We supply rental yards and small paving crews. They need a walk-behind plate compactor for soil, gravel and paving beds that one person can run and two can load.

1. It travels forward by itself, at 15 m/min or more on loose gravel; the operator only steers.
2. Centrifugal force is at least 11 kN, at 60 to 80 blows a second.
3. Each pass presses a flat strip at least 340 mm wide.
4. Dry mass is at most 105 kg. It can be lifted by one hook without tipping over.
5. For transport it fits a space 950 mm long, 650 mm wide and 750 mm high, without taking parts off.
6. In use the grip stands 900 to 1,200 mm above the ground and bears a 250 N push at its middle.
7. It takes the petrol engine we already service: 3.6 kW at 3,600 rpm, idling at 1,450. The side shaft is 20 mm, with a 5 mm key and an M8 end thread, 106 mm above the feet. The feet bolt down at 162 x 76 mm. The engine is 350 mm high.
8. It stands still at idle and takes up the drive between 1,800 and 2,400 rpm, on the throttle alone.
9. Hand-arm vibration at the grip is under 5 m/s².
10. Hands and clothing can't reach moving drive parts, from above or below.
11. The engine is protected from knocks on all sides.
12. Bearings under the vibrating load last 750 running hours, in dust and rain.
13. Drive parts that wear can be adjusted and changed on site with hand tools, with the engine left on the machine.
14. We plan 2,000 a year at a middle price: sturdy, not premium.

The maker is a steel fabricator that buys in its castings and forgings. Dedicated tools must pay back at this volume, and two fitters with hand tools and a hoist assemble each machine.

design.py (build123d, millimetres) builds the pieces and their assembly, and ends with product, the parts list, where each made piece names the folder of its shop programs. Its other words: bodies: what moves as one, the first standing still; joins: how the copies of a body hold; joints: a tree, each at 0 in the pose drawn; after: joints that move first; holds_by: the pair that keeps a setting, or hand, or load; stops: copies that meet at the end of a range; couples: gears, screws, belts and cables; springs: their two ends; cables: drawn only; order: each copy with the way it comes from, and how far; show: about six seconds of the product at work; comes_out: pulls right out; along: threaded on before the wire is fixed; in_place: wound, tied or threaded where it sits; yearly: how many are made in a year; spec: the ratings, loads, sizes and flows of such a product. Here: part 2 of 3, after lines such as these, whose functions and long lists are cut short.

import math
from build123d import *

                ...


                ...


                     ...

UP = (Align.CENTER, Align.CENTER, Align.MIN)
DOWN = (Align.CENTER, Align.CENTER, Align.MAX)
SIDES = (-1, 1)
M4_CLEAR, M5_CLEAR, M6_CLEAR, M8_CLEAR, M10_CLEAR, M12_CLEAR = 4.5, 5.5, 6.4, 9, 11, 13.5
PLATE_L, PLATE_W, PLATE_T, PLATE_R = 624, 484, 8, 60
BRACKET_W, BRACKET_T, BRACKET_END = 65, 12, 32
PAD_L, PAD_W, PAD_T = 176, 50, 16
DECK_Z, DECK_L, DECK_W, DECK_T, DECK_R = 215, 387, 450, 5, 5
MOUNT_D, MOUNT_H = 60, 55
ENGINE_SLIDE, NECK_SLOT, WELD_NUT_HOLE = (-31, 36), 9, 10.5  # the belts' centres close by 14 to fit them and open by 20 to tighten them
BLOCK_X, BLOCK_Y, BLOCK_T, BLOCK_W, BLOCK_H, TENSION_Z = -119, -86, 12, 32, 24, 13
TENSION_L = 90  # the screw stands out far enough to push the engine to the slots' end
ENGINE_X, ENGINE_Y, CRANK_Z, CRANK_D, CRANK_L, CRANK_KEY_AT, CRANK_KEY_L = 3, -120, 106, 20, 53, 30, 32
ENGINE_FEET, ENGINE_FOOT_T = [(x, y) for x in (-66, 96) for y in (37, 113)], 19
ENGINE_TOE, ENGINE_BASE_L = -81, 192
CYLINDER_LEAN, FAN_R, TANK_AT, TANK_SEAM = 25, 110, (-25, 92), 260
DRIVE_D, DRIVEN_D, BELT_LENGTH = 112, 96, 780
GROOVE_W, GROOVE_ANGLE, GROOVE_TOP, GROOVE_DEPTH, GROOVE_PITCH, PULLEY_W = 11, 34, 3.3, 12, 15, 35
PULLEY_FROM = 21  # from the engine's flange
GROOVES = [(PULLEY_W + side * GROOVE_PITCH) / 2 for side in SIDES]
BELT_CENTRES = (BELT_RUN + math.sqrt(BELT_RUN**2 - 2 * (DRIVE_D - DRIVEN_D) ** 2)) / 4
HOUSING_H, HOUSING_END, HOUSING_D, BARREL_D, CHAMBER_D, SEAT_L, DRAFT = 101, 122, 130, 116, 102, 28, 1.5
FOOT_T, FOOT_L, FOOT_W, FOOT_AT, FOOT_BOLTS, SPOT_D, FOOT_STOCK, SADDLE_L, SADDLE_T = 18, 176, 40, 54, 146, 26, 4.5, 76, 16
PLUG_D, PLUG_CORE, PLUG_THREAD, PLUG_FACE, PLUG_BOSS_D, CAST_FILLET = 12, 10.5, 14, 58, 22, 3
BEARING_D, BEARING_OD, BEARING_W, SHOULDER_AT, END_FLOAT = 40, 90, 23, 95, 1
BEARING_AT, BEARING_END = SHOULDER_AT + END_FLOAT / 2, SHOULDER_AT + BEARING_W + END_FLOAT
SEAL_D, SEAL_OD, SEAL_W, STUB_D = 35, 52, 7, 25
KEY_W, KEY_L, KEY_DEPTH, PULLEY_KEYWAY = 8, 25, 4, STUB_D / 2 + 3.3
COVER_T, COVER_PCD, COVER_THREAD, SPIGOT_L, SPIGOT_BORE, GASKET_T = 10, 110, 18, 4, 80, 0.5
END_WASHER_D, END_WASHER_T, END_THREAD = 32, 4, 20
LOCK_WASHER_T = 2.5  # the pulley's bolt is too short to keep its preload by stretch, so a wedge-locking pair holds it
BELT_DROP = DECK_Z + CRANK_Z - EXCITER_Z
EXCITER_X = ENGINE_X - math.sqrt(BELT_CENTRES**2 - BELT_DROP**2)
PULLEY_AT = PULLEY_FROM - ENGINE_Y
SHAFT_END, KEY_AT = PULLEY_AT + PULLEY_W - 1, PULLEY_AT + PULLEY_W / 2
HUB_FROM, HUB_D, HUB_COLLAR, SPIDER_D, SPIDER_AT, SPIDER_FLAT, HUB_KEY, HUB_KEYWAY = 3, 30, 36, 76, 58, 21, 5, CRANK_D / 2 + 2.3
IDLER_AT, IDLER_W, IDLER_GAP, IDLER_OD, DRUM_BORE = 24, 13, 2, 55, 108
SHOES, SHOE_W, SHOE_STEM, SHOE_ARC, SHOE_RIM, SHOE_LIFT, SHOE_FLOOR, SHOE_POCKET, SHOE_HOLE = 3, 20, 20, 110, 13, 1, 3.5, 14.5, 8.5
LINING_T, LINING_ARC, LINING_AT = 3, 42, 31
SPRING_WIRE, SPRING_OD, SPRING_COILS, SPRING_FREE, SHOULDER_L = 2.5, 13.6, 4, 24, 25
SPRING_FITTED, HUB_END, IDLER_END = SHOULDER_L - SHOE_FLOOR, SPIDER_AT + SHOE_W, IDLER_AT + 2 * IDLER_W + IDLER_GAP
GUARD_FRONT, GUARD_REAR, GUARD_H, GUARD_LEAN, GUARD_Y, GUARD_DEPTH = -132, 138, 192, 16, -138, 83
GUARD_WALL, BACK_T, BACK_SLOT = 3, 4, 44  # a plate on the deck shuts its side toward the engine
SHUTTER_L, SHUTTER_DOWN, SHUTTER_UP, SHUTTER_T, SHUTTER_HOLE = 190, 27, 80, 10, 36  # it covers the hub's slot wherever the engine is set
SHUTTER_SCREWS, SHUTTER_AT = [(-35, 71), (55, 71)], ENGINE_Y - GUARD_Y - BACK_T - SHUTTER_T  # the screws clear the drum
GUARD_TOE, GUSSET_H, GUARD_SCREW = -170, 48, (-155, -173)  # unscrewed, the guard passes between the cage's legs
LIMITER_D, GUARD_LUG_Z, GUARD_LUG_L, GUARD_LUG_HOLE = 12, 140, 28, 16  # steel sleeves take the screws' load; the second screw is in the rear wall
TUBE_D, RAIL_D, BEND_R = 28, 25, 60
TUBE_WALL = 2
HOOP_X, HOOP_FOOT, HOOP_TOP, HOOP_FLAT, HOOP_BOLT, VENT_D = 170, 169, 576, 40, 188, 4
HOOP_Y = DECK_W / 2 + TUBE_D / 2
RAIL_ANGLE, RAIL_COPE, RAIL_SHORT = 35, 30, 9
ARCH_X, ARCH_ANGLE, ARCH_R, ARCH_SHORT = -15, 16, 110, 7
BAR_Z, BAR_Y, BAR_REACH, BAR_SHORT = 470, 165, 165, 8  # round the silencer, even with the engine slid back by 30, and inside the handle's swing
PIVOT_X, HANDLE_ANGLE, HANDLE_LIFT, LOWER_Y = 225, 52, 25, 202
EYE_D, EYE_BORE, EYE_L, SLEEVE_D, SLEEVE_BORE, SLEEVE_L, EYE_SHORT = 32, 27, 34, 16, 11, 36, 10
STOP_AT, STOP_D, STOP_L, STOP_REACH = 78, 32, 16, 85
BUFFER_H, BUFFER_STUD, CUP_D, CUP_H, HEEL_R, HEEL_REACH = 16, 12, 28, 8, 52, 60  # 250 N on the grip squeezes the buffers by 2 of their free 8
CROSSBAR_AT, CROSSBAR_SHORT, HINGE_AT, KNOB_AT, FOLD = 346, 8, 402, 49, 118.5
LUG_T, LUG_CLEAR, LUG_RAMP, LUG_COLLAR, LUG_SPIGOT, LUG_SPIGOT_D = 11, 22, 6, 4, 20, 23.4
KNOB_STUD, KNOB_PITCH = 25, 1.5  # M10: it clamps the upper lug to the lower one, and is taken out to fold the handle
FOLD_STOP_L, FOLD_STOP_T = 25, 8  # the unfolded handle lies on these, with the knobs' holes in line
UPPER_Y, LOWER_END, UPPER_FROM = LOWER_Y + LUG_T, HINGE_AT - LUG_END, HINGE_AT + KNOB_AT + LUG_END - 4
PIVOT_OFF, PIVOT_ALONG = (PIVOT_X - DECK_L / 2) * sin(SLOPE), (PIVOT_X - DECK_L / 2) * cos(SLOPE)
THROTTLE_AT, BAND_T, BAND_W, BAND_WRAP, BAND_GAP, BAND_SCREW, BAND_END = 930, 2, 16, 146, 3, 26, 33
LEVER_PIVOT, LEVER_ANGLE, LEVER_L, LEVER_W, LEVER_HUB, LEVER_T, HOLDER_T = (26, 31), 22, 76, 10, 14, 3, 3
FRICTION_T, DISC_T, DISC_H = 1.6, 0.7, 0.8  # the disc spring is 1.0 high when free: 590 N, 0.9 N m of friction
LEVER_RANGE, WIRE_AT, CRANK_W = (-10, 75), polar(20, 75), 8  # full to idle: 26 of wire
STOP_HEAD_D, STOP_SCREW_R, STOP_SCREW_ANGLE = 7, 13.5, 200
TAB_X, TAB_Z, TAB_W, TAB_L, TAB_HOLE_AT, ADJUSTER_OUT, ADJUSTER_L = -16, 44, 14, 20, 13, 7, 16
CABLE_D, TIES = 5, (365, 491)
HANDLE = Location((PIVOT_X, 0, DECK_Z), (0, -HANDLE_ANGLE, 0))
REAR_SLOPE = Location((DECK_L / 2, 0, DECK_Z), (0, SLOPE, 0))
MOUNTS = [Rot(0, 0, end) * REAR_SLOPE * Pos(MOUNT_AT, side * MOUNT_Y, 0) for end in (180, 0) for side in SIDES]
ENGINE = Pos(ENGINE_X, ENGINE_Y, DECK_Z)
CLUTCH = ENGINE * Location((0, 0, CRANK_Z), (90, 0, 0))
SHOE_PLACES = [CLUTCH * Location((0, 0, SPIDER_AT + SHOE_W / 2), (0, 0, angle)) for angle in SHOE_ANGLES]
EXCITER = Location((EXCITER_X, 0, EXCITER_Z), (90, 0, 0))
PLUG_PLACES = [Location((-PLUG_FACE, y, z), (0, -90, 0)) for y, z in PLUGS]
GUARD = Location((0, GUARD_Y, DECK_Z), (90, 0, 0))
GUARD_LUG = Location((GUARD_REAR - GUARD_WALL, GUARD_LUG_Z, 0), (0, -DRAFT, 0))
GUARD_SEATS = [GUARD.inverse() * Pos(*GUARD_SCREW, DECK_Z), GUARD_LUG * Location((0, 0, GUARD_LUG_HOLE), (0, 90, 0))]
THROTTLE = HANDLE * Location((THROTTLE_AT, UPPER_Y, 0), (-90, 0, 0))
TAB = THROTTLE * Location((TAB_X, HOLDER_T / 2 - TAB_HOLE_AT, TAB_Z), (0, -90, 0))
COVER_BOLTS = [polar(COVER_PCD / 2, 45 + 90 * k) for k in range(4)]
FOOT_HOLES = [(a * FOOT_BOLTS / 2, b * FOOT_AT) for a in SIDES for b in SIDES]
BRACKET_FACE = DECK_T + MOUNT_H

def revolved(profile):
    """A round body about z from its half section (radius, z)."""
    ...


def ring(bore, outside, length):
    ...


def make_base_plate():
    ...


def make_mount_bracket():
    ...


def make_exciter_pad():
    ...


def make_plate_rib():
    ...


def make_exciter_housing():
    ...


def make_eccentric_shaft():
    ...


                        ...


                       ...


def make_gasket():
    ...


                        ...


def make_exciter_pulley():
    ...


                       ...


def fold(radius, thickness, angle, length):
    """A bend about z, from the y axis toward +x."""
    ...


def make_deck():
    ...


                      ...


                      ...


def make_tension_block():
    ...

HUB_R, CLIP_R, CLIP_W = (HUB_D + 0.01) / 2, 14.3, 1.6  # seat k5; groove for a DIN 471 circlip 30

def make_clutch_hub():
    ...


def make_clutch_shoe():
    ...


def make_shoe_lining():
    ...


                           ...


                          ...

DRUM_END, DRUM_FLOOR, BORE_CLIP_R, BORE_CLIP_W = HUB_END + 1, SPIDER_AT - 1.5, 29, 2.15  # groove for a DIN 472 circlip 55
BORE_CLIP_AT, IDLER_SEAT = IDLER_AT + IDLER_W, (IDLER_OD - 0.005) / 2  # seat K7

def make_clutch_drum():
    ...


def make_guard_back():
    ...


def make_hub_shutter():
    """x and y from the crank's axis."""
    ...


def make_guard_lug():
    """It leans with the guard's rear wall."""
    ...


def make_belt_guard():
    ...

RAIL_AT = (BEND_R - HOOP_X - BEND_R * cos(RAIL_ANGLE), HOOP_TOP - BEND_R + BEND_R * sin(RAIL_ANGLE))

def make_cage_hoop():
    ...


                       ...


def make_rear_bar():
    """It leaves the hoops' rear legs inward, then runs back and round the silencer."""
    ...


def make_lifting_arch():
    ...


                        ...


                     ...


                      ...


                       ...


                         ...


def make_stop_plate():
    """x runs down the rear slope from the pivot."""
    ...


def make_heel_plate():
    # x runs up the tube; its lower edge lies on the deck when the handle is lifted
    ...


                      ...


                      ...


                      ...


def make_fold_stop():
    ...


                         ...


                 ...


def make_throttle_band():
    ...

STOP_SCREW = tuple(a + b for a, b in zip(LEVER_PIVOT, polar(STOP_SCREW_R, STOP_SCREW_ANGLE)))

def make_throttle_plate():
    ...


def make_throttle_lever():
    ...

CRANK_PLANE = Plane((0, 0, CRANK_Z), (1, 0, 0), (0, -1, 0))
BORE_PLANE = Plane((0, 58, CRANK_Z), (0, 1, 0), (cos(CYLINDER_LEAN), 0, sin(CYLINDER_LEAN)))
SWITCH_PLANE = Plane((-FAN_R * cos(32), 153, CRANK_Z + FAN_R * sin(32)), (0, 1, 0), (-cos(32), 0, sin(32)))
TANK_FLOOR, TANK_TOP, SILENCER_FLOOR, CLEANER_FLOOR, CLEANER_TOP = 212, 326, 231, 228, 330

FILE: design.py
def make_engine_block():
    with BuildPart() as block:
        with Locations((3, 60, 10)):
            Box(116, 106, 178, align=UP)  # crankcase
        fillet(block.edges().filter_by(Axis.Y), 14)
        with Locations(*ENGINE_FEET):
            Cylinder(18, 50, align=UP, mode=Mode.SUBTRACT)  # room for the spanner
        with BuildSketch():
            with Locations((ENGINE_TOE + ENGINE_BASE_L / 2, 75)):
                RectangleRounded(ENGINE_BASE_L, 104, 8)
            with Locations(*ENGINE_FEET):
                SlotOverall(14, M8_CLEAR, mode=Mode.SUBTRACT)
        extrude(amount=ENGINE_FOOT_T)
        with Locations(*[(-55, 60, z) for z in (62, 76, 100, 150)]):
            Box(8, 100, 4)  # ribs
        with Locations(*[Location((-57, 7, z), (-90, 0, 0)) for z in (58, 92, 168)]):
            Cylinder(8, 24, align=UP)  # bosses of the cover's bolts
        with BuildSketch(CRANK_PLANE):
            Circle(54)
        extrude(amount=-8)
        with BuildSketch(CRANK_PLANE.offset(-113)):
            Circle(74)
        with BuildSketch(CRANK_PLANE.offset(-128)):
            Circle(FAN_R - 8)
        loft()  # the flywheel's back plate
        extrude(block.faces().sort_by(Axis.Y)[-1], amount=6)
        with Locations(BORE_PLANE):
            Cylinder(42, 200, align=UP)
        with BuildSketch(*[BORE_PLANE.offset(z) for z in range(88, 221, 11)]):
            RectangleRounded(104, 96, 18)  # cooling fins
        extrude(amount=3)
        with BuildSketch(BORE_PLANE.offset(195)):
            RectangleRounded(88, 76, 16)  # head and valve cover
        extrude(amount=62)
        with Locations((211, 58, SILENCER_FLOOR)):
            Box(150, 110, 60, align=UP, mode=Mode.SUBTRACT)
        with Locations((-108, 118, TANK_FLOOR), (-52, 32, TANK_FLOOR), (40, 60, TANK_FLOOR)):
            Box(36, 30, 30, align=DOWN)  # tank brackets
        with Locations((-75, 112, TANK_FLOOR - 12)):
            Box(60, 40, 22, align=DOWN)
        with Locations(Location((-114, 122, TANK_FLOOR - 30), (180, 0, 0))):
            add(flanged_head(10, 13, 6))  # the tank's bolt
        with Locations(Location((-50, 78, 166), (0, -90, 0)), Location((212, 22, 172), (90, 0, 0))):
            add(ring(6, 16, 24))  # spare mounting bosses
        with Locations((175, 125, CLEANER_FLOOR)):
            Cylinder(22, 50, align=DOWN)  # carburettor
        with Locations(Location((ENGINE_TOE, 62, 11), (0, -90, 0))):
            add(flanged_head(12, 15, 7))  # drain plug
        with Locations(Location((-52, 14, 42), (0, -55, 0))):
            Cylinder(9, 26, align=UP)  # oil filler
            Box(4, 20, 38, align=UP)
        with Locations(CRANK_PLANE):
            Cylinder(25.2 / 2, 28, align=DOWN, mode=Mode.SUBTRACT)
    return block.part

def make_engine_fan_housing():
    with BuildPart() as fan:
        with BuildSketch(CRANK_PLANE.offset(-134)):
            Circle(FAN_R)
            Rectangle(155, 120, rotation=CYLINDER_LEAN, align=(Align.MIN, Align.CENTER))  # leads air to the fins
            with Locations((0, 5 - CRANK_Z), (0, TANK_FLOOR - CRANK_Z + 30)):
                Rectangle(400, 30, align=(Align.CENTER, Align.MAX), mode=Mode.SUBTRACT)
        extrude(amount=-76)
        fillet(fan.faces().sort_by(Axis.Y)[-1].edges(), 10)
        with Locations(*[CRANK_PLANE.offset(-y) for y in (178, 186, 194)]):
            add(fold(FAN_R - 1, 3, 44, 4), rotation=(0, 0, 72))  # pressed ribs
        with Locations(CRANK_PLANE.offset(-210)):
            Cylinder(82, 40, align=DOWN)  # recoil starter
            with Locations((0, 0, -40)):
                with PolarLocations(56, 16):
                    Box(34, 8, 10, mode=Mode.SUBTRACT)
            with Locations((-50, 72, -22)):
                Box(60, 20, 18, rotation=(0, 0, 35))  # its pull handle
        with Locations(SWITCH_PLANE):
            Cylinder(15, 16)  # stop switch
            Box(7, 28, 32)
    return fan.part


def make_engine_tank():
    with BuildPart() as tank:
        with BuildSketch(Plane((*TANK_AT, TANK_SEAM))) as seam:
            RectangleRounded(234, 252, 42)
        extrude(seam.sketch, amount=TANK_TOP - TANK_SEAM, taper=4)
        extrude(seam.sketch, amount=TANK_SEAM - TANK_FLOOR, dir=(0, 0, -1), taper=8)
        fillet(tank.faces().sort_by(Axis.Z)[0].edges(), 20)
        fillet(tank.faces().sort_by(Axis.Z)[-1].edges(), 28)
        with BuildSketch(Plane((*TANK_AT, TANK_SEAM))):
            RectangleRounded(250, 268, 50)
        extrude(amount=3, both=True)
    return tank.part


def lobed(d, lobes):
    with BuildSketch() as star:
        Circle(d / 2)
        with PolarLocations(d * 0.59, lobes):
            Circle(d * 0.15, mode=Mode.SUBTRACT)
        fillet(star.vertices(), d * 0.06)
    return star.sketch


def make_engine_cap():
    with BuildPart() as cap:
        extrude(Pos(0, 0, 4) * lobed(76, 8), amount=13)
        fillet(cap.faces().sort_by(Axis.Z)[-1].edges(), 3)
        Cylinder(26, 4, align=UP)
    return cap.part


def make_engine_air_cleaner():
    with BuildPart() as cleaner:
        with BuildSketch(Plane((181, 168, CLEANER_FLOOR))):
            RectangleRounded(148, 110, 22)
        extrude(amount=CLEANER_TOP - CLEANER_FLOOR, taper=2)
        fillet(cleaner.faces().sort_by(Axis.Z)[-1].edges(), 10)
    return cleaner.part


def make_engine_wing_nut():
    with BuildPart() as nut:
        Cone(22, 16, 4, align=UP)
        Cylinder(5, 12, align=UP)
        with BuildSketch(Plane.XZ):
            Polygon((-5, 2), (5, 2), (15, 16), (8, 18), (0, 9), (-8, 18), (-15, 16), align=None)
        extrude(amount=1.5, both=True)
    return nut.part


def make_engine_silencer():
    with BuildPart() as silencer:
        with BuildSketch(Plane((211, 42, SILENCER_FLOOR))):
            RectangleRounded(132, 124, 16)
        extrude(amount=86)
        fillet(silencer.faces().sort_by(Axis.Z)[-1].edges(), 10)
        with BuildSketch(Plane((211, -20, SILENCER_FLOOR + 36), (1, 0, 0), (0, 1, 0))):
            with GridLocations(50, 13, 2, 4):
                SlotOverall(38, 6)  # louvres of the heat shield
            with Locations((0, -40)):
                with GridLocations(13, 0, 7, 1):
                    SlotOverall(12, 5, rotation=90)
        extrude(amount=6, mode=Mode.SUBTRACT)
        with Locations((196, 60, SILENCER_FLOOR + 86)):
            Cylinder(11, 6, mode=Mode.SUBTRACT)
            Cylinder(4.5, 8)
        with BuildSketch(Plane((186, 6, 195), (1, 0, 0), (0, -1, 0))):
            SlotOverall(72, 24)  # exhaust flange
        extrude(amount=6)
        with Locations(*[Location((186 + side * 26, 0, 195), (90, 0, 0)) for side in SIDES]):
            add(flanged_head(12, 15, 8))
        with Locations((186, -8, 198)):
            Cylinder(13, SILENCER_FLOOR - 198, align=UP)
            Sphere(13)
    return silencer.part


def make_engine_shaft():
    with BuildPart() as shaft:
        add(revolved([(0, -28), (12.5, -28), (12.5, HUB_FROM), (CRANK_D / 2 - 0.01, HUB_FROM), (CRANK_D / 2 - 0.01, CRANK_L - 1), (CRANK_D / 2 - 1, CRANK_L), (4, CRANK_L),
                      (4, CRANK_L - 25), (0, CRANK_L - 25)]))
        with Locations((0, CRANK_D / 2 - 3, CRANK_KEY_AT)):
            add(key(HUB_KEY, 5, CRANK_KEY_L), mode=Mode.SUBTRACT)
    return shaft.part


# ---- Standard parts

HEX = {4: (7, 2.8, 3.2), 5: (8, 3.5, 4.7), 6: (10, 4, 5.2), 8: (13, 5.3, 6.8), 10: (16, 6.4, 8.4), 12: (18, 7.5, 10.8)}  # across flats, head, nut


def hexagon(flats, height):
    with BuildPart() as prism:
        with BuildSketch():
            RegularPolygon(flats / 2, 6, major_radius=False)
        extrude(amount=height)
        add(revolved([(0, 0), (flats / 2, 0), (0.6 * flats, 0.08 * flats), (0.6 * flats, height - 0.08 * flats), (flats / 2, height), (0, height)]), mode=Mode.INTERSECT)
    return prism.part


def shank(d, length): return revolved([(0, 0), (0, -length), (d / 2 - 0.6, -length), (d / 2, 0.6 - length), (d / 2, 0)])
def flanged_head(flats, flange, height): return hexagon(flats, height) + ring(0, flange, 1.5)
def bolt(d, length): return hexagon(*HEX[d][:2]) + shank(d, length)
def tapped(body, d, depth=40): return body - Cylinder(d / 2, depth, align=UP)
def nut(d): return tapped(hexagon(HEX[d][0], HEX[d][2]), d)
def lock_nut(d): return tapped(nut(d) + Pos(0, 0, HEX[d][2]) * Cone(0.47 * HEX[d][0], 0.4 * HEX[d][0], 1.8 if d == 4 else 0.3 * d, align=UP), d)
def socket_head(d, height, key): return Cylinder(d / 2, height, align=UP) - Pos(0, 0, 0.45 * height) * extrude(RegularPolygon(key / 2, 6, major_radius=False), height)
def carriage_bolt(length): return (Pos(0, 0, 4.5 - 16) * Sphere(16) & Cylinder(10, 4.5, align=UP)) + Box(8, 8, 5, align=DOWN) + shank(8, length)
def circlip(bore, outside, t): return ring(bore, outside, t) - Box(5, outside, 3 * t, align=(Align.CENTER, Align.MAX, Align.CENTER))


def key(w, h, length):
    with BuildPart() as bar:
        with BuildSketch(Plane.ZX):
            SlotOverall(length, w)
        extrude(amount=h)
    return bar.part


def dome_nut(d, depth):
    r = 0.475 * HEX[d][0]
    return tapped(hexagon(HEX[d][0], 0.8 * d) + Cylinder(r, 2 * d - r, align=UP) + Pos(0, 0, 2 * d - r) * Sphere(r, arc_size1=0, align=None), d, depth)


def make_belt():
    lean, r1, r2 = math.degrees(math.asin((DRIVE_D - DRIVEN_D) / 2 / BELT_CENTRES)), DRIVE_D / 2, DRIVEN_D / 2
    a, b = polar(r1, 90 - lean), (BELT_CENTRES + r2 * sin(lean), r2 * cos(lean))
    with BuildPart() as belt:
        with BuildLine() as pitch:
            Line(a, b)
            ThreePointArc(b, (BELT_CENTRES + r2, 0), (b[0], -b[1]))
            Line((b[0], -b[1]), (a[0], -a[1]))
            ThreePointArc((a[0], -a[1]), (-r1, 0), a)
        with BuildSketch(Plane((*a, 0), (sin(lean), cos(lean), 0), (cos(lean), -sin(lean), 0))):
            Polygon(*[(GROOVE_TOP - depth, side * groove_half(depth)) for depth, side in ((0, -1), (0, 1), (8, 1), (8, -1))], align=None)
        sweep(path=pitch.wire())
    return belt.part


def make_lip_seal():
    r, rim = SEAL_D / 2, SEAL_OD / 2
    dust_lip = [(r + 1.45, 1.4), (r, 0.7), (r, 0.3), (r + 1.5, 0)]
    return revolved([(rim - 0.5, 0), (rim, 0.7), (rim, SEAL_W), (rim - 2.2, SEAL_W), (rim - 2.2, 2), (r + 2.2, 2), (r + 2.4, 6.5), (r + 1.5, 6.5), (r, 5), (r + 1.4, 2), *dust_lip])


def make_disc_spring(): return revolved([(6.25, 0), (6.25, DISC_T), (3.1, DISC_H), (3.1, DISC_H - DISC_T)])


def make_cable_adjuster():
    with BuildPart() as adjuster:
        add([hexagon(8, 8), shank(6, ADJUSTER_L)])
        Hole(2.5 / 2)
        with Locations((0, 0, 2)):
            Cylinder(CABLE_D / 2 + 0.1, 6, align=UP, mode=Mode.SUBTRACT)
    return adjuster.part


def make_knob():
    with BuildPart() as knob:
        extrude(Pos(0, 0, 13) * lobed(40, 8), amount=13)
        fillet(knob.faces().sort_by(Axis.Z)[-1].edges(), 2)
        Cylinder(9, 13, align=UP)
        Cylinder(11 / 2, 15, align=UP, mode=Mode.SUBTRACT)
    return knob.part


def make_cable_tie():
    with BuildPart() as tie:
        with BuildSketch(Plane.YZ):
            for grow, mode in ((1.3, Mode.ADD), (0, Mode.SUBTRACT)):
                r, top = TUBE_D / 2 + grow, TUBE_D / 2 + CABLE_D + grow
                Circle(r, mode=mode)
                Polygon((0, 0), polar(r, 45), (1.5 + grow / 2, top), (-1.5 - grow / 2, top), polar(r, 135), align=None, mode=mode)
        extrude(amount=4.8 / 2, both=True)
        with Locations((0, 0, TUBE_D / 2 + CABLE_D + 0.5)):
            Box(7.9, 8, 5, align=UP)
    return tie.part


if __name__ == "__main__":
    def across(x, y, z, side): return Location((x, side * y, z), (-90 * side, 0, 0))  # its z points outward on that side

    FLIP = Rot(180, 0, 0)
    covers = [EXCITER * turn * Pos(0, 0, HOUSING_END) for turn in (Rot(0, 0, 0), Rot(0, 180, 0))]
    bearings = [end * Pos(0, 0, BEARING_AT - HOUSING_END) for end in covers]
    pulley_end = EXCITER * Pos(0, 0, PULLEY_AT + PULLEY_W + END_WASHER_T)
    idlers = [CLUTCH * Pos(0, 0, IDLER_AT + k * (IDLER_W + IDLER_GAP)) for k in range(2)]
    feet = [Pos(EXCITER_X + x, y, PLATE_T + PAD_T + FOOT_T) for x, y in FOOT_HOLES]
    engine_feet = [ENGINE * Pos(x, y, 0) for x, y in ENGINE_FEET]
    guard_seats = [GUARD * seat for seat in GUARD_SEATS]
    shutter_seats = [CLUTCH * Pos(x, y, SHUTTER_AT + SHUTTER_T + BACK_T) for x, y in SHUTTER_SCREWS]
    hoop_feet = [across(x, DECK_W / 2, HOOP_BOLT, side) for side in SIDES for x in (-HOOP_X, HOOP_X)]
    pivots = [across(PIVOT_X, LOWER_Y, DECK_Z, side) for side in SIDES]
    stops = [REAR_SLOPE * Pos(PIVOT_ALONG + STOP_AT, side * LOWER_Y, BUFFER_H) for side in SIDES]

    hinges = [HANDLE * across(HINGE_AT, LOWER_Y + LUG_T / 2, 0, side) for side in SIDES]
    locks = [hinge * Pos(KNOB_AT, 0, 0) for hinge in hinges]
    belt_place = CLUTCH * Rot(0, 0, math.degrees(math.atan2(-BELT_DROP, EXCITER_X - ENGINE_X)))
    tension = Location((BLOCK_X - BLOCK_T / 2, BLOCK_Y, DECK_Z + TENSION_Z), (0, -90, 0))
    throttle_face = THROTTLE * Location((0, HOLDER_T / 2, 0), (90, 0, 0))
    lever_axis = throttle_face * Pos(*LEVER_PIVOT, HOLDER_T)
    band_screw = THROTTLE * Location((0, 0, -BAND_SCREW), (90, 0, 0))
    plugs = [EXCITER * place for place in PLUG_PLACES]
    washer_8, washer_10, washer_12 = ring(8.4, 16, 1.6), ring(10.5, 20, 2), ring(13, 24, 2.5)
    bolt_8, lock_nut_10, end_washer, hoop = bolt(8, 25), lock_nut(10), make_end_washer(), make_cage_hoop()
    mount_plate = Cylinder(MOUNT_D / 2 - 0.3, 3, align=UP)

    def copies(piece, places): return [place * piece for place in places]

    assembly = Compound(children=[
        Location() * make_base_plate(),  # Base plate-1
        *copies(make_mount_bracket(), [m * Pos(0, 0, -BRACKET_FACE) for m in MOUNTS]),  # Mount bracket
        *copies(make_exciter_pad(), [Pos(EXCITER_X, side * FOOT_AT, PLATE_T) for side in SIDES]),  # Exciter pad
        *copies(make_plate_rib(), [Location((0, side * (FOOT_AT + (PAD_W + PLATE_T) / 2) + PLATE_T / 2, 0), (90, 0, 0)) for side in SIDES]),  # Plate rib
        EXCITER * make_exciter_housing(),  # Exciter housing-1
        EXCITER * make_eccentric_shaft(),  # Eccentric shaft-1
        *copies(ring(BEARING_D, 56, BEARING_W), bearings),  # Exciter bearing inner ring
        *copies(ring(56.2, BEARING_OD, BEARING_W), bearings),  # Exciter bearing outer ring
        *copies(make_gasket(), covers),  # Gasket
        covers[0] * Pos(0, 0, GASKET_T) * make_seal_cover(),  # Seal cover-1
        covers[1] * Pos(0, 0, GASKET_T) * make_blind_cover(),  # Blind cover-1
        covers[0] * Pos(0, 0, GASKET_T + SEAL_W + 0.5) * FLIP * make_lip_seal(),  # Shaft seal-1
        *copies(bolt_8, [end * Pos(*at, GASKET_T + COVER_T) for end in covers for at in COVER_BOLTS]),  # Cover bolt
        *copies(ring(12.2, 16, 1.5), plugs),  # Sealing ring
        *copies(hexagon(13, 9) + Cylinder(17 / 2, 3, align=UP) + shank(PLUG_D, 12), [plug * Pos(0, 0, 1.5) for plug in plugs]),  # Oil plug
        EXCITER * Pos(0, STUB_D / 2 - KEY_DEPTH, KEY_AT) * key(KEY_W, 7, KEY_L),  # Pulley key-1
        EXCITER * Pos(0, 0, PULLEY_AT) * make_exciter_pulley(),  # Exciter pulley-1
        *copies(end_washer, [EXCITER * Pos(0, 0, PULLEY_AT + PULLEY_W), CLUTCH * Pos(0, 0, HUB_END)]),  # End washer
        pulley_end * ring(8.7, 13.5, LOCK_WASHER_T),  # Pulley lock washer-1

        pulley_end * Pos(0, 0, LOCK_WASHER_T) * bolt_8,  # Pulley bolt-1
        *copies(washer_12, feet),  # Foot washer
        *copies(bolt(12, 35), [foot * Pos(0, 0, 2.5) for foot in feet]),  # Foot bolt
        *copies(mount_plate + shank(12, 30), [m * Pos(0, 0, -BRACKET_FACE) for m in MOUNTS]),  # Mount lower plate
        *copies(Cylinder(MOUNT_D / 2, MOUNT_H - 6), [m * Pos(0, 0, -DECK_T - MOUNT_H / 2) for m in MOUNTS]),  # Mount rubber
        *copies(mount_plate + shank(12, 20), [m * Pos(0, 0, -DECK_T) * FLIP for m in MOUNTS]),  # Mount upper plate
        *copies(lock_nut(12), [m * Pos(0, 0, -BRACKET_FACE - BRACKET_T) * FLIP for m in MOUNTS]),  # Mount lock nut
        Location() * make_deck(),  # Deck-1
        *copies(ring(13, 37, 3), MOUNTS),  # Large washer
        *copies(dome_nut(12, 14.4), [m * Pos(0, 0, 3) for m in MOUNTS]),  # Dome nut
        *copies(make_inner_ear(), [Location((PIVOT_X, side * (LOWER_Y - (SLEEVE_L + DECK_T) / 2) + DECK_T / 2, DECK_Z), (90, 0, 0)) for side in SIDES]),  # Inner ear
        *copies(make_outer_ear(), [Location((PIVOT_X, side * (LOWER_Y + (SLEEVE_L + DECK_T) / 2) + DECK_T / 2, DECK_Z), (90, 0, 0)) for side in SIDES]),  # Outer ear
        Pos(BLOCK_X, BLOCK_Y, DECK_Z) * make_tension_block(),  # Tension block-1
        tension * nut(8),  # Tension nut-1
        Location((ENGINE_X + ENGINE_TOE - TENSION_L, BLOCK_Y, DECK_Z + TENSION_Z), (0, -90, 0)) * bolt(8, TENSION_L),  # Tension screw-1
        Location((0, GUARD_Y + BACK_T, DECK_Z), (90, 0, 0)) * make_guard_back(),  # Guard back-1
        GUARD * GUARD_LUG * make_guard_lug(),  # Guard lug-1
        CLUTCH * Pos(0, 0, SHUTTER_AT) * make_hub_shutter(),  # Hub shutter-1
        *copies(ring(5.3, 10, 1), shutter_seats),  # Shutter washer
        *copies(bolt(5, 16), [seat * Pos(0, 0, 1) for seat in shutter_seats]),  # Shutter screw
        Pos(*GUARD_SCREW, DECK_Z - DECK_T) * FLIP * (tapped(hexagon(14, 6.5), 8) + Pos(0, 0, -0.9) * ring(8, WELD_NUT_HOLE - 0.1, 0.9)),  # Weld nut-1
        ENGINE * make_engine_block(),  # Engine block-1
        ENGINE * make_engine_fan_housing(),  # Engine fan housing-1
        ENGINE * make_engine_tank(),  # Engine tank-1
        ENGINE * Pos(*TANK_AT, TANK_TOP) * make_engine_cap(),  # Engine cap-1
        ENGINE * make_engine_air_cleaner(),  # Engine air cleaner-1
        ENGINE * Pos(195, 175, CLEANER_TOP) * make_engine_wing_nut(),  # Engine wing nut-1
        ENGINE * make_engine_silencer(),  # Engine silencer-1
        CLUTCH * make_engine_shaft(),  # Engine shaft-1
        *copies(carriage_bolt(40), [foot * Pos(0, 0, -DECK_T) * FLIP for foot in engine_feet]),  # Engine bolt
        *copies(tapped(flanged_head(13, 17.9, 8), 8), [foot * Pos(0, 0, ENGINE_FOOT_T) for foot in engine_feet]),  # Engine nut
        CLUTCH * Pos(0, CRANK_D / 2 - 3, CRANK_KEY_AT) * key(HUB_KEY, 5, CRANK_KEY_L),  # Clutch key-1
        CLUTCH * make_clutch_hub(),  # Clutch hub-1
        *copies(make_clutch_shoe(), SHOE_PLACES),  # Clutch shoe
        *copies(make_shoe_lining(), [s * Location((-SHOE_LIFT, 0, 0), (0, 0, side * LINING_AT - LINING_ARC / 2)) for s in SHOE_PLACES for side in SIDES]),  # Shoe lining
        *copies(make_clutch_spring(), [s * Location((SPIDER_FLAT + SHOE_FLOOR, 0, 0), (0, 90, 0)) for s in SHOE_PLACES]),  # Clutch spring
        *copies(shank(6, 11) + Cylinder(4, SHOULDER_L, align=UP) + Pos(0, 0, SHOULDER_L) * socket_head(13, 5.5, 4), [s * Location((SPIDER_FLAT, 0, 0), (0, 90, 0)) for s in SHOE_PLACES]),  # Shoulder screw
        CLUTCH * make_clutch_drum(),  # Clutch drum-1
        *copies(ring(HUB_D, 39, IDLER_W), idlers),  # Clutch bearing inner ring
        *copies(ring(39.2, IDLER_OD, IDLER_W), idlers),  # Clutch bearing outer ring
        CLUTCH * Pos(0, 0, BORE_CLIP_AT) * make_bearing_spacer(),  # Bearing spacer-1
        CLUTCH * Pos(0, 0, IDLER_AT - 1.5) * circlip(2 * CLIP_R, 36, 1.5),  # Hub circlip-1
        CLUTCH * Pos(0, 0, BORE_CLIP_AT) * circlip(48, 2 * BORE_CLIP_R, IDLER_GAP),  # Drum circlip-1
        CLUTCH * Pos(0, 0, HUB_END + END_WASHER_T) * bolt(8, 50),  # Clutch bolt-1
        *copies(make_belt(), [belt_place * Pos(0, 0, PULLEY_FROM + z) for z in GROOVES]),  # V-belt
        GUARD * make_belt_guard(),  # Belt guard-1
        *copies(ring(8.5, LIMITER_D + 0.2, GUARD_WALL), guard_seats),  # Guard sleeve
        *copies(washer_8, [seat * Pos(0, 0, GUARD_WALL) for seat in guard_seats]),  # Guard washer
        *copies(socket_head(13, 8, 6) + shank(8, 20), [seat * Pos(0, 0, GUARD_WALL + 1.6) for seat in guard_seats]),  # Guard screw
        *copies(hoop, [Rot(0, 0, turn) * Pos(0, -HOOP_Y, 0) for turn in (0, 180)]),  # Cage hoop
        Location((RAIL_AT[0], 0, RAIL_AT[1]), (0, RAIL_ANGLE - 90, 0)) * Rot(0, 0, 90) * make_front_rail(),  # Front rail-1
        Pos(ARCH_X, 0, HOOP_TOP) * make_lifting_arch(),  # Lifting arch-1
        Pos(HOOP_X, 0, BAR_Z) * make_rear_bar(),  # Rear bar-1
        *copies(washer_10, [foot * Pos(0, 0, 2 * TUBE_WALL) for foot in hoop_feet]),  # Cage washer
        *copies(bolt(10, 25), [foot * Pos(0, 0, 2 * TUBE_WALL + 2) for foot in hoop_feet]),  # Cage bolt
        *copies(lock_nut_10, [foot * Pos(0, 0, -DECK_T) * FLIP for foot in hoop_feet]),  # Cage nut
        *copies(make_handle_tube(), [HANDLE * Pos(0, side * LOWER_Y, 0) for side in SIDES]),  # Handle tube
        HANDLE * Location((CROSSBAR_AT, 0, 0), (0, 0, 90)) * make_crossbar(),  # Crossbar-1
        *copies(make_pivot_eye(), [pivot * Pos(0, 0, -EYE_L / 2) for pivot in pivots]),  # Pivot eye
        *copies(make_pivot_bush(), [pivot * Pos(0, 0, 0.2 - SLEEVE_L / 2) for pivot in pivots]),  # Pivot bush
        *copies(make_pivot_sleeve(), [pivot * Pos(0, 0, -SLEEVE_L / 2) for pivot in pivots]),  # Pivot sleeve
        *copies(washer_10, [pivot * Pos(0, 0, SLEEVE_L / 2 + DECK_T) for pivot in pivots]),  # Pivot washer
        *copies(bolt(10, 65), [pivot * Pos(0, 0, SLEEVE_L / 2 + DECK_T + 2) for pivot in pivots]),  # Pivot bolt
        *copies(lock_nut_10, [pivot * Pos(0, 0, -SLEEVE_L / 2 - DECK_T) * FLIP for pivot in pivots]),  # Pivot nut
        *copies(make_stop_plate(), [REAR_SLOPE * Location((PIVOT_ALONG, side * LOWER_Y + DECK_T / 2, PIVOT_OFF), (90, 0, 0)) for side in SIDES]),  # Stop plate
        *copies(make_heel_plate(), [HANDLE * Location((0, side * LOWER_Y + DECK_T / 2, 0), (90, 0, 0)) for side in SIDES]),  # Heel plate
        *copies(make_stop_boss(), stops),  # Stop boss
        *copies(Cylinder(11.5, 2, align=DOWN) + FLIP * shank(6, BUFFER_STUD), stops),  # Buffer stud
        *copies(Cone(10.5, 12.5, BUFFER_H, align=DOWN) - Cylinder(11.5, 2, align=DOWN), stops),  # Buffer rubber
        *copies(make_lower_lug(), [HANDLE * Pos(HINGE_AT, side * LOWER_Y, 0) for side in SIDES]),  # Lower lug
        *copies(make_upper_lug(), [HANDLE * Pos(HINGE_AT, side * UPPER_Y, 0) for side in SIDES]),  # Upper lug
        *copies(make_fold_stop(), [HANDLE * Pos(HINGE_AT + KNOB_AT - FOLD_STOP_L / 2, side * (LOWER_Y + LUG_T / 2), -TUBE_D / 2) for side in SIDES]),  # Fold stop
        *copies(washer_10, [hinge * Pos(0, 0, LUG_T + 0.1) for hinge in hinges]),  # Hinge washer
        *copies(bolt(10, 40), [hinge * Pos(0, 0, LUG_T + 2.1) for hinge in hinges]),  # Hinge bolt
        *copies(lock_nut_10, [hinge * Pos(0, 0, -LUG_T) * FLIP for hinge in hinges]),  # Hinge nut
        *copies(make_knob(), [lock * Pos(0, 0, LUG_T) for lock in locks]),  # Knob
        *copies(Cylinder(11 / 2, 15, align=UP) + shank(10, KNOB_STUD), [lock * Pos(0, 0, LUG_T) for lock in locks]),  # Knob stud
        HANDLE * make_upper_handle(),  # Upper handle-1
        HANDLE * make_grip(),  # Grip-1
        THROTTLE * make_throttle_band(),  # Throttle band-1
        throttle_face * make_throttle_plate(),  # Throttle plate-1
        throttle_face * Pos(*STOP_SCREW, HOLDER_T) * (socket_head(STOP_HEAD_D, 4, 3) + shank(4, 10)),  # Stop screw-1
        throttle_face * Pos(*STOP_SCREW, 0) * FLIP * lock_nut(4),  # Stop nut-1
        TAB * Pos(0, 0, ADJUSTER_OUT) * make_cable_adjuster(),  # Cable adjuster-1
        *copies(tapped(hexagon(10, 3), 6), [TAB, TAB * Pos(0, 0, -HOLDER_T) * FLIP]),  # Adjuster nut
        lever_axis * ring(6.4, 12, FRICTION_T),  # Friction washer-1
        lever_axis * Pos(0, 0, FRICTION_T) * make_throttle_lever(),  # Throttle lever-1
        lever_axis * Pos(0, 0, FRICTION_T + LEVER_T) * make_disc_spring(),  # Disc spring-1
        lever_axis * Pos(0, 0, FRICTION_T + LEVER_T + DISC_H) * dome_nut(6, 9.6),  # Lever nut-1
        lever_axis * Pos(0, 0, -HOLDER_T) * FLIP * bolt(6, 16),  # Lever bolt-1
        band_screw * Pos(0, 0, BAND_GAP / 2 + BAND_T) * bolt(5, 16),  # Band screw-1
        band_screw * Pos(0, 0, -BAND_GAP / 2 - BAND_T) * FLIP * lock_nut(5),  # Band nut-1
        *copies(make_cable_tie(), [HANDLE * Pos(s, y, 0) for s, y in zip(TIES, (LOWER_Y, UPPER_Y))]),  # Cable tie
    ])


def made(folder, material, finish, **more): return {"folder": folder, "material": material, "finish": finish, **more}
def thread(male, d, pitch, start, end): return {"male": male, "d": d, "pitch": pitch, "from": start, "to": end}
def along_z(male, d, pitch, start, end): return [thread(male, d, pitch, (0, 0, start), (0, 0, end))]
def bought(name, material, finish, **more): return {"bought": name, "material": material, "finish": finish, **more}
def steel(name, **more): return bought(name, "zinc steel", "zinc steel", **more)
def each(name, *numbers): return [f"{name}-{n}" for n in numbers]
def both(*names): return [copy for name in names for copy in each(name, 1, 2)]
def one(*names): return [f"{name}-1" for name in names]
def four(name): return each(name, 1, 2, 3, 4)
def rings(name, n): return [f"{name} bearing {which} ring-{n}" for which in ("inner", "outer")]
def spot(place, *at): return tuple((place * Pos(*at)).position)
def way(place, *direction): return tuple((place * Pos(*direction)).position - place.position)
def put(copies, direction, travel): return {"put": copies, "from": direction, "travel": travel}
def group(name, *steps): return {"group": name, "steps": list(steps)}


S235, S355, TEAL, SILVER, BLACK = "mild steel S235", "structural steel S355", "#14909c paint", "#c9cacc paint", "#2c2c2e paint"
ENGINE_NAME = "four-stroke petrol engine 163 cc, 3.6 kW at 3600 rpm, side shaft 20 mm, recoil start"
MOUNT_NAME = "rubber buffer mount 60 x 55 M12, studs cut to 30 and 20 mm"

KNOB_NAME, BUFFER_NAME = "star knob 40 with a steel stud M10 x 25", "polyurethane stop buffer 25 x 16, 90 shore A, stud M6 x 12, 2500 N"
EXCITER_BEARING, CLUTCH_BEARING = "ball bearing 6308 C4, 40 x 90 x 23", "ball bearing 6006-2RS C3, 30 x 55 x 13"
NEAR, FAR, ABOVE, BELOW = (0, -1, 0), (0, 1, 0), (0, 0, 1), (0, 0, -1)
OUTWARD, INWARD, HANDLE_WAY, FRONT, BACK = (NEAR, FAR), (FAR, NEAR), way(HANDLE, 1, 0, 0), way(HANDLE, 0, 0, 1), way(HANDLE, 0, 0, -1)
ENGINE_PARTS = one("Engine block", "Engine fan housing", "Engine tank", "Engine cap", "Engine air cleaner", "Engine wing nut", "Engine silencer", "Engine shaft")
LEVER_AT = THROTTLE * Pos(LEVER_PIVOT[0], -(HOLDER_T + LEVER_T) / 2 - FRICTION_T, LEVER_PIVOT[1])
WIRE_END = LEVER_AT * Pos(WIRE_AT[0], 0, WIRE_AT[1])
KNOB_OUT = 360 * math.ceil((KNOB_STUD + 1) / KNOB_PITCH)
KNOBS_OUT, KNOBS_PARKED = [{f"knob {n}": angle for n in (1, 2)} for angle in (KNOB_OUT, 0)]
GUARD_OFF = [(0, -14, 0), (0, 0, 30), (-(GUARD_TOE + GUARD_REAR) / 2, 0, 0), (0, -130, 0)]
GUARD_BACKWARD = way(GUARD * GUARD_SEATS[1], 0, 0, 1)
CABLE_N, DOWN_HANDLE, CABLE_STOP = (TUBE_D + CABLE_D) / 2, way(HANDLE, -1, 0, 0), spot(TAB, 0, 0, ADJUSTER_OUT + 2)

product = {
    "name": "Plate compactor",
    "yearly": 2000,
    "pieces": {
        "Base plate": made("base_plate", S235, BLACK),
        "Mount bracket": made("mount_bracket", S235, TEAL),
        "Exciter pad": made("exciter_pad", S235, BLACK),
        "Plate rib": made("plate_rib", S235, BLACK),
        "Exciter housing": made("exciter_housing", "cast iron", BLACK),
        "Eccentric shaft": made("eccentric_shaft", "steel C45", "steel"),
        "Seal cover": made("seal_cover", "cast iron", BLACK),
        "Blind cover": made("blind_cover", "cast iron", BLACK),
        "Gasket": made("gasket", "card", "grey card"),  # oil-proof gasket paper, which the bolts squeeze by a fifth
        "Exciter pulley": made("exciter_pulley", "cast iron", "blackened steel"),
        "End washer": made("end_washer", S235, "zinc steel"),
        "Deck": made("deck", S235, TEAL),
        "Inner ear": made("inner_ear", S235, TEAL),
        "Outer ear": made("outer_ear", S235, TEAL),
        "Guard back": made("guard_back", S235, TEAL),
        "Guard lug": made("guard_lug", S235, TEAL),
        "Hub shutter": made("hub_shutter", "PA6", "black plastic"),
        "Tension block": made("tension_block", S235, TEAL),
        "Clutch hub": made("clutch_hub", "steel C45", "blackened steel"),
        "Clutch shoe": made("clutch_shoe", "sintered steel", "blackened steel"),
        "Clutch spring": made("clutch_spring", "spring steel", "blackened steel"),
        "Clutch drum": made("clutch_drum", "cast iron", "blackened steel"),
        "Bearing spacer": made("bearing_spacer", S235, "zinc steel"),
        "Belt guard": made("belt_guard", "PA6-GF30", "#14909c plastic"),
        "Cage hoop": made("cage_hoop", S235, SILVER),
        "Front rail": made("front_rail", S235, SILVER),
        "Rear bar": made("rear_bar", S235, SILVER),
        "Lifting arch": made("lifting_arch", S235, SILVER),
        "Handle tube": made("handle_tube", S235, SILVER),
        "Crossbar": made("crossbar", S235, SILVER),
        "Pivot eye": made("pivot_eye", S235, SILVER),
        "Pivot bush": made("pivot_bush", "rubber NR", "black rubber"),
        "Pivot sleeve": made("pivot_sleeve", S235, "zinc steel"),
        "Stop plate": made("stop_plate", S235, SILVER),
        "Heel plate": made("heel_plate", S235, SILVER),
        "Stop boss": made("stop_boss", S235, SILVER),
        "Lower lug": made("lower_lug", S355, SILVER, threads=[thread(False, 10, KNOB_PITCH, (KNOB_AT, LUG_T / 2, 0), (KNOB_AT, -LUG_T / 2, 0))]),
        "Upper lug": made("upper_lug", S355, SILVER),
        "Fold stop": made("fold_stop", S235, SILVER),
        "Upper handle": made("upper_handle", S235, SILVER),
        "Throttle band": made("throttle_band", S355, BLACK),
        "Throttle plate": made("throttle_plate", S355, BLACK),
        "Throttle lever": made("throttle_lever", S355, BLACK),
        "Engine block": bought(ENGINE_NAME, "cast aluminium", "aluminium", grams=10500),
        "Engine fan housing": bought(ENGINE_NAME, "pressed steel", "#c8201c paint", grams=1300),
        "Engine tank": bought(ENGINE_NAME, "steel", "#f2f2f4 paint", grams=900),
        "Engine cap": bought(ENGINE_NAME, "steel", "chrome", grams=80),
        "Engine air cleaner": bought(ENGINE_NAME, "PP", "black plastic", grams=400),
        "Engine wing nut": steel(ENGINE_NAME, grams=20),
        "Engine silencer": bought(ENGINE_NAME, "pressed steel", "black paint", grams=900),
        "Engine shaft": bought(ENGINE_NAME, "forged steel", "steel", grams=250, threads=along_z(False, 8, 1.25, CRANK_L - 25, CRANK_L)),
        "Exciter bearing inner ring": bought(EXCITER_BEARING, "bearing steel", "steel", grams=230),
        "Exciter bearing outer ring": bought(EXCITER_BEARING, "bearing steel", "steel", grams=400),
        "Clutch bearing inner ring": bought(CLUTCH_BEARING, "bearing steel", "steel", grams=45),
        "Clutch bearing outer ring": bought(CLUTCH_BEARING, "bearing steel", "steel", grams=75),
        "Shaft seal": bought("rotary shaft seal 35 x 52 x 7, type AS, fkm", "rubber", "black rubber", grams=18),

        "Sealing ring": bought("flat sealing ring DIN 7603 12 x 16 x 1.5, copper, for M12", "copper, annealed", "copper"),
        "Oil plug": steel("screw plug DIN910 M12x1.5, steel, hexagon head 13", threads=along_z(True, 12, 1.5, 0, -12)),
        "Pulley key": bought("parallel key 8 x 7 x 25, DIN 6885 form A", "steel C45", "bright steel"),
        "Pulley lock washer": bought("wedge-locking washer pair M8, DIN 25201-4, 8.7 x 13.5 x 2.5", "hardened steel, zinc flake", "zinc steel"),
        "Clutch key": bought("parallel key 5 x 5 x 32, DIN 6885 form A", "steel C45", "bright steel"),
        "Hub circlip": bought("shaft circlip DIN 471 30 x 1.5, groove 28.6 x 1.6", "spring steel", "blackened steel"),
        "Drum circlip": bought("bore circlip DIN 472 55 x 2, groove 58 x 2.15", "spring steel", "blackened steel"),
        "Shoe lining": bought("moulded friction lining strip 20 x 3, 38 long, for hot bonding", "phenolic friction compound", "#6b5a45 plastic", grams=4),
        "Shoulder screw": bought("shoulder screw 8 x 25, M6, ISO 7379, 12.9", "alloy steel 12.9", "blackened steel", threads=along_z(True, 6, 1, 0, -11)),
        "V-belt": bought("V-belt A, 13 x 8, inside length 750, on pulleys 112 and 96", "rubber", "black rubber", grams=82, flexible=True),
        "Mount lower plate": bought(MOUNT_NAME, "zinc steel", "blackened steel", threads=along_z(True, 12, 1.75, 0, -30)),
        "Mount rubber": bought(MOUNT_NAME, "rubber, 55 shore a", "black rubber", grams=155, flexible=True),
        "Mount upper plate": bought(MOUNT_NAME, "zinc steel", "blackened steel", threads=along_z(True, 12, 1.75, 0, -20)),
        "Buffer stud": steel(BUFFER_NAME, threads=along_z(True, 6, 1, 0, BUFFER_STUD)),
        "Buffer rubber": bought(BUFFER_NAME, "polyurethane rubber, 90 shore a", "black rubber"),
        "Knob": bought(KNOB_NAME, "pa6, glass-filled", "black plastic"),
        "Knob stud": steel(KNOB_NAME, threads=along_z(True, 10, KNOB_PITCH, 0, -KNOB_STUD)),
        "Engine bolt": steel("carriage bolt M8 x 40, DIN 603, class 8.8, zinc plated", threads=along_z(True, 8, 1.25, -18, -40)),
        "Engine nut": steel("serrated flange nut M8, class 8, zinc plated, DIN 6923", threads=along_z(False, 8, 1.25, 0, 8)),
        "Weld nut": bought("hexagon weld nut DIN 929 M8", "mild steel", "steel", threads=along_z(False, 8, 1.25, 0, 6.5)),
        "Large washer": steel("large or penny washer ISO7093 M12, 37 x 3, zinc steel"),
        "Disc spring": bought("disc spring DIN 2093 A, 12.5 x 6.2 x 0.7, stainless", "stainless spring steel 301", "steel", grams=0.5),
        "Lever nut": steel("self-locking domed cap nut DIN 986 M6", threads=along_z(False, 6, 1, 0, 9.6)),
        "Cable adjuster": steel("control cable adjuster M6 x 16, for a 5 mm sheath", threads=along_z(True, 6, 1, 0, -ADJUSTER_L)),
        "Foot bolt": {"bought": "ISO4017 M12x35", "material": "alloy steel 10.9"},
        "Grip": bought("foam grip tube 34 x 27, 530 long, extruded NBR", "foam", "black foam", grams=30),
        "Guard sleeve": steel("knurled compression limiter for M8 and a 12 hole, 8.5 x 12.2 x 3, zinc steel"),
        "Guard screw": {"bought": "ISO4762 M8x20", "finish": "zinc steel"},
        "Cable tie": bought("nylon cable tie, 4.8 wide", "pa66", "natural white nylon"),
        **{name: {"bought": size} for name, size in {
            "Cover bolt": "ISO4017 M8x25", "Pulley bolt": "ISO4017 M8x25", "Clutch bolt": "ISO4017 M8x50", "Foot washer": "ISO7089 M12",
            "Mount lock nut": "ISO7040 M12", "Dome nut": "DIN1587 M12", "Tension screw": f"ISO4017 M8x{TENSION_L}", "Tension nut": "ISO4032 M8",
            "Guard washer": "ISO7089 M8", "Cage bolt": "ISO4017 M10x25", "Cage washer": "ISO7089 M10", "Cage nut": "ISO7040 M10",
            "Pivot bolt": "ISO4017 M10x65", "Pivot washer": "ISO7089 M10", "Pivot nut": "ISO7040 M10",
            "Hinge bolt": "ISO4017 M10x40", "Hinge washer": "ISO7089 M10", "Hinge nut": "ISO7040 M10",
            "Lever bolt": "ISO4017 M6x16", "Friction washer": "NYLON M6", "Stop screw": "ISO4762 M4x10", "Stop nut": "ISO10511 M4", "Adjuster nut": "ISO4035 M6",
            "Band screw": "ISO4017 M5x16", "Band nut": "ISO7040 M5",
            "Shutter screw": "ISO4017 M5x16", "Shutter washer": "ISO7089 M5"}.items()},
    },
    "bodies": {
        "frame": ["Base plate-1"],  # with deck, engine and cage, though the plate shakes by 1.5 under them on the rubber mounts
        "crank": [*one("Engine shaft", "Clutch key", "Clutch hub", "Bearing spacer", "Hub circlip", "Clutch bolt"), "End washer-2", *both("Clutch bearing inner ring"),
                  *each("Shoulder screw", 1, 2, 3), *each("Clutch spring", 1, 2, 3)],
        **{f"shoe {n}": [f"Clutch shoe-{n}", *each("Shoe lining", 2 * n - 1, 2 * n)] for n in (1, 2, 3)},
        "drum": [*one("Clutch drum", "Drum circlip"), *both("Clutch bearing outer ring")],
        "exciter": [*one("Eccentric shaft", "Pulley key", "Exciter pulley", "End washer", "Pulley lock washer", "Pulley bolt"), *both("Exciter bearing inner ring")],
        "lower handle": [*one("Crossbar", "Cable tie"), *both("Handle tube", "Pivot eye", "Pivot bush", "Stop plate", "Stop boss", "Buffer stud", "Buffer rubber"),
                         *both("Heel plate", "Lower lug", "Fold stop", "Hinge bolt", "Hinge washer", "Hinge nut")],
        "upper handle": [*one("Upper handle", "Grip", "Throttle band", "Throttle plate", "Stop screw", "Stop nut", "Friction washer", "Disc spring", "Lever nut"),
                         *one("Lever bolt", "Band screw", "Band nut", "Cable adjuster"), "Cable tie-2", *both("Upper lug", "Adjuster nut")],
        **{f"knob {n}": [f"Knob-{n}", f"Knob stud-{n}"] for n in (1, 2)},
        "lever": ["Throttle lever-1"],
    },
    "joins": [  # all welds are MAG fillets, but for the projection-welded nut; the ears are welded with a sleeve bolted between them,
        # and the fold stops with both holes of their lugs pinned to a jig
        # The deck's four corner seams are welded too, and thread locker is on the cover, foot, pulley and clutch bolts,
        # the shoulder and guard screws, the buffer studs and the M12 dome nuts
        *[[copy, "Base plate-1", "weld"] for copy in four("Mount bracket") + both("Exciter pad", "Plate rib")],
        *[[copy, "Deck-1", "weld"] for copy in both("Inner ear", "Outer ear") + one("Weld nut", "Tension block", "Guard back")],
        ["Guard lug-1", "Guard back-1", "weld"], *[[copy, "Belt guard-1", "press"] for copy in both("Guard sleeve")],
        *[[f"Shoe lining-{k}", f"Clutch shoe-{n}", "glue"] for n in (1, 2, 3) for k in (2 * n - 1, 2 * n)],  # phenolic film, cured hot under pressure
        *[[copy, hoop, "weld"] for copy in one("Front rail", "Lifting arch", "Rear bar") for hoop in both("Cage hoop")],
        *[[f"{a}-{n}", f"{b}-{n}", how] for n in (1, 2) for a, b, how in (
            ("Pivot eye", "Handle tube", "weld"), ("Stop plate", "Handle tube", "weld"), ("Stop plate", "Pivot eye", "weld"), ("Stop boss", "Stop plate", "weld"),
            ("Heel plate", "Handle tube", "weld"), ("Heel plate", "Pivot eye", "weld"), ("Lower lug", "Handle tube", "weld"), ("Pivot bush", "Pivot eye", "press"),
            ("Fold stop", "Lower lug", "weld"), ("Plate rib", "Exciter pad", "weld"))],
        *[[copy, other, how] for name, other, how in (
            ("Handle tube", "Crossbar-1", "weld"), ("Upper lug", "Upper handle-1", "weld"), ("Exciter bearing outer ring", "Exciter housing-1", "press"),
            ("Clutch bearing inner ring", "Clutch hub-1", "press"), ("Clutch bearing outer ring", "Clutch drum-1", "press")) for copy in both(name)],
        ["Shaft seal-1", "Seal cover-1", "press"],  # its rubber rim and lip are drawn as fitted, not oversize
        ["Hub circlip-1", "Clutch hub-1", "snap"], ["Drum circlip-1", "Clutch drum-1", "snap"], ["Grip-1", "Upper handle-1", "press"],
        ["Throttle plate-1", "Throttle band-1", "weld"], ["Throttle band-1", "Upper handle-1", "clamp"],
        ["Cable tie-1", "Handle tube-2", "tie"], ["Cable tie-2", "Upper handle-1", "tie"],
    ],
    "joints": [
        # To set the belts the tension screw pushes the engine along the deck's slots,
        # and its four nuts clamp it there. The belts have one length here, so this is no joint
        {"name": "crank", "type": "hinge", "on": "frame", "moves": "crank", "at": spot(CLUTCH, 0, 0, 0), "axis": NEAR},
        *[{"name": f"shoe {n}", "type": "slide", "on": "crank", "moves": f"shoe {n}", "at": spot(place, SPIDER_FLAT, 0, 0), "axis": way(place, 1, 0, 0),
           "range": [0, SHOE_LIFT]} for n, place in enumerate(SHOE_PLACES, 1)],
        {"name": "clutch slip", "type": "hinge", "on": "crank", "moves": "drum", "at": spot(CLUTCH, 0, 0, IDLER_AT + IDLER_W), "axis": NEAR},
        {"name": "exciter", "type": "hinge", "on": "frame", "moves": "exciter", "at": spot(EXCITER, 0, 0, 0), "axis": NEAR},
        {"name": "handle", "type": "hinge", "on": "frame", "moves": "lower handle", "at": spot(HANDLE, 0, 0, 0), "axis": NEAR, "range": [0, HANDLE_LIFT], "holds_by": "hand"},
        {"name": "fold", "type": "hinge", "on": "lower handle", "moves": "upper handle", "at": spot(HANDLE, HINGE_AT, 0, 0), "axis": NEAR, "range": [0, FOLD],
         "after": KNOBS_OUT, "holds_by": ["Knob stud-1", "Upper lug-1"]},  # unfolded, the studs pin it; folded, it lies on the arch
        *[{"name": f"knob {n}", "type": "screw", "on": "lower handle", "moves": f"knob {n}", "at": spot(HANDLE, HINGE_AT + KNOB_AT, side * LOWER_Y, 0),
           "axis": (0, side, 0), "pitch": KNOB_PITCH, "range": [0, KNOB_OUT], "comes_out": True} for n, side in enumerate(SIDES, 1)],
        {"name": "throttle", "type": "hinge", "on": "upper handle", "moves": "lever", "at": spot(LEVER_AT, 0, 0, 0), "axis": FRONT, "range": LEVER_RANGE,
         "holds_by": ["Friction washer-1", "Throttle lever-1"]},
    ],
    "stops": [
        *[{"joint": f"shoe {n}", "at": 0, "between": [f"Clutch shoe-{n}", "Clutch hub-1"]} for n in (1, 2, 3)],
        *[{"joint": f"shoe {n}", "at": SHOE_LIFT, "between": [f"Shoe lining-{2 * n}", "Clutch drum-1"]} for n in (1, 2, 3)],
        {"joint": "handle", "at": 0, "between": ["Buffer rubber-1", "Deck-1"]}, {"joint": "handle", "at": HANDLE_LIFT, "between": ["Heel plate-1", "Deck-1"]},
        {"joint": "fold", "at": 0, "between": ["Upper lug-1", "Fold stop-1"]}, {"joint": "fold", "at": FOLD, "between": ["Upper handle-1", "Lifting arch-1"]},
        *[{"joint": "throttle", "at": at, "between": ["Throttle lever-1", "Stop screw-1"]} for at in LEVER_RANGE],
    ],
    # The belts run on the drum, which the crank takes along only while the shoes are out; at idle the exciter stands
    "couples": [{"follows": "exciter", "drive": "crank", "between": ["Exciter pulley-1", "Clutch drum-1"], "belt": "V-belt-1"}],
    "springs": [{"copy": f"Clutch spring-{n}", "from": ["crank", spot(place, SPIDER_FLAT + SHOULDER_L, 0, 0)],
                 "to": [f"shoe {n}", spot(place, SPIDER_FLAT + SHOE_FLOOR, 0, 0)]} for n, place in enumerate(SHOE_PLACES, 1)],
    "cables": [
        {"d": CABLE_D, "finish": "black plastic", "through": [  # throttle cable
            ["upper handle", CABLE_STOP, DOWN_HANDLE], ["upper handle", spot(HANDLE, TIES[1], UPPER_Y, CABLE_N), DOWN_HANDLE],
            ["lower handle", spot(HANDLE, TIES[0], LOWER_Y, CABLE_N), DOWN_HANDLE], ["frame", spot(ENGINE, 285, 290, 190), (-0.8, -0.5, -0.3)],
            ["frame", spot(ENGINE, 190, 143, 205), (-0.6, -0.8, 0)]]},
        {"d": 1.5, "finish": "steel", "through": [  # its inner wire
            ["lever", spot(WIRE_END, 0, 2, 0), FRONT], ["lever", spot(WIRE_END, 0, -2, 0), FRONT], ["lever", spot(WIRE_END, -4, -5.5, 0), DOWN_HANDLE],
            ["upper handle", spot(TAB, 0, 0, ADJUSTER_OUT - ADJUSTER_L), DOWN_HANDLE], ["upper handle", CABLE_STOP, DOWN_HANDLE]]},
        {"d": 6, "finish": "black rubber", "through": [  # the engine's own lead to its stop switch
            ["frame", spot(ENGINE, -104, 153, 140), (-1, 0.3, 0)], ["frame", spot(ENGINE, -146, 146, 142), (0, -1, -0.4)],
            ["frame", spot(ENGINE, -134, 118, 142), (0.7, -0.4, 0.6)], ["frame", spot(ENGINE, -55, 98, 178), (0.9, -0.2, 0.4)]]},
    ],
    "order": [
        {"put": ["Base plate-1"]},
        *[put([copy], way(place, -1, 0, 0), 120) for copy, place in zip(four("Mount bracket"), MOUNTS)],
        put(both("Exciter pad"), ABOVE, 120), put(both("Plate rib"), ABOVE, 120),
        group("exciter",
              {"put": ["Exciter housing-1"]},
              put(["Eccentric shaft-1"], NEAR, 260),
              *[put(rings("Exciter", n), side, 90) for n, side in enumerate(OUTWARD, 1)],  # pressed by the outer ring; the cover's spigot sets its depth
              *[put([copy], side, 70) for copy, side in zip(both("Gasket"), OUTWARD)],
              group("sealed cover", {"put": ["Seal cover-1"]}, put(["Shaft seal-1"], FAR, 20)),
              put(["@sealed cover"], NEAR, 70), put(["Blind cover-1"], FAR, 20),
              put(four("Cover bolt"), NEAR, 70), put(each("Cover bolt", 5, 6, 7, 8), FAR, 40),
              *[put(both(name), (-1, 0, 0), 50) for name in ("Sealing ring", "Oil plug")], put(["Pulley key-1"], ABOVE, 70),
              *[put([copy], NEAR, 45) for copy in one("Exciter pulley", "End washer", "Pulley lock washer", "Pulley bolt")]),
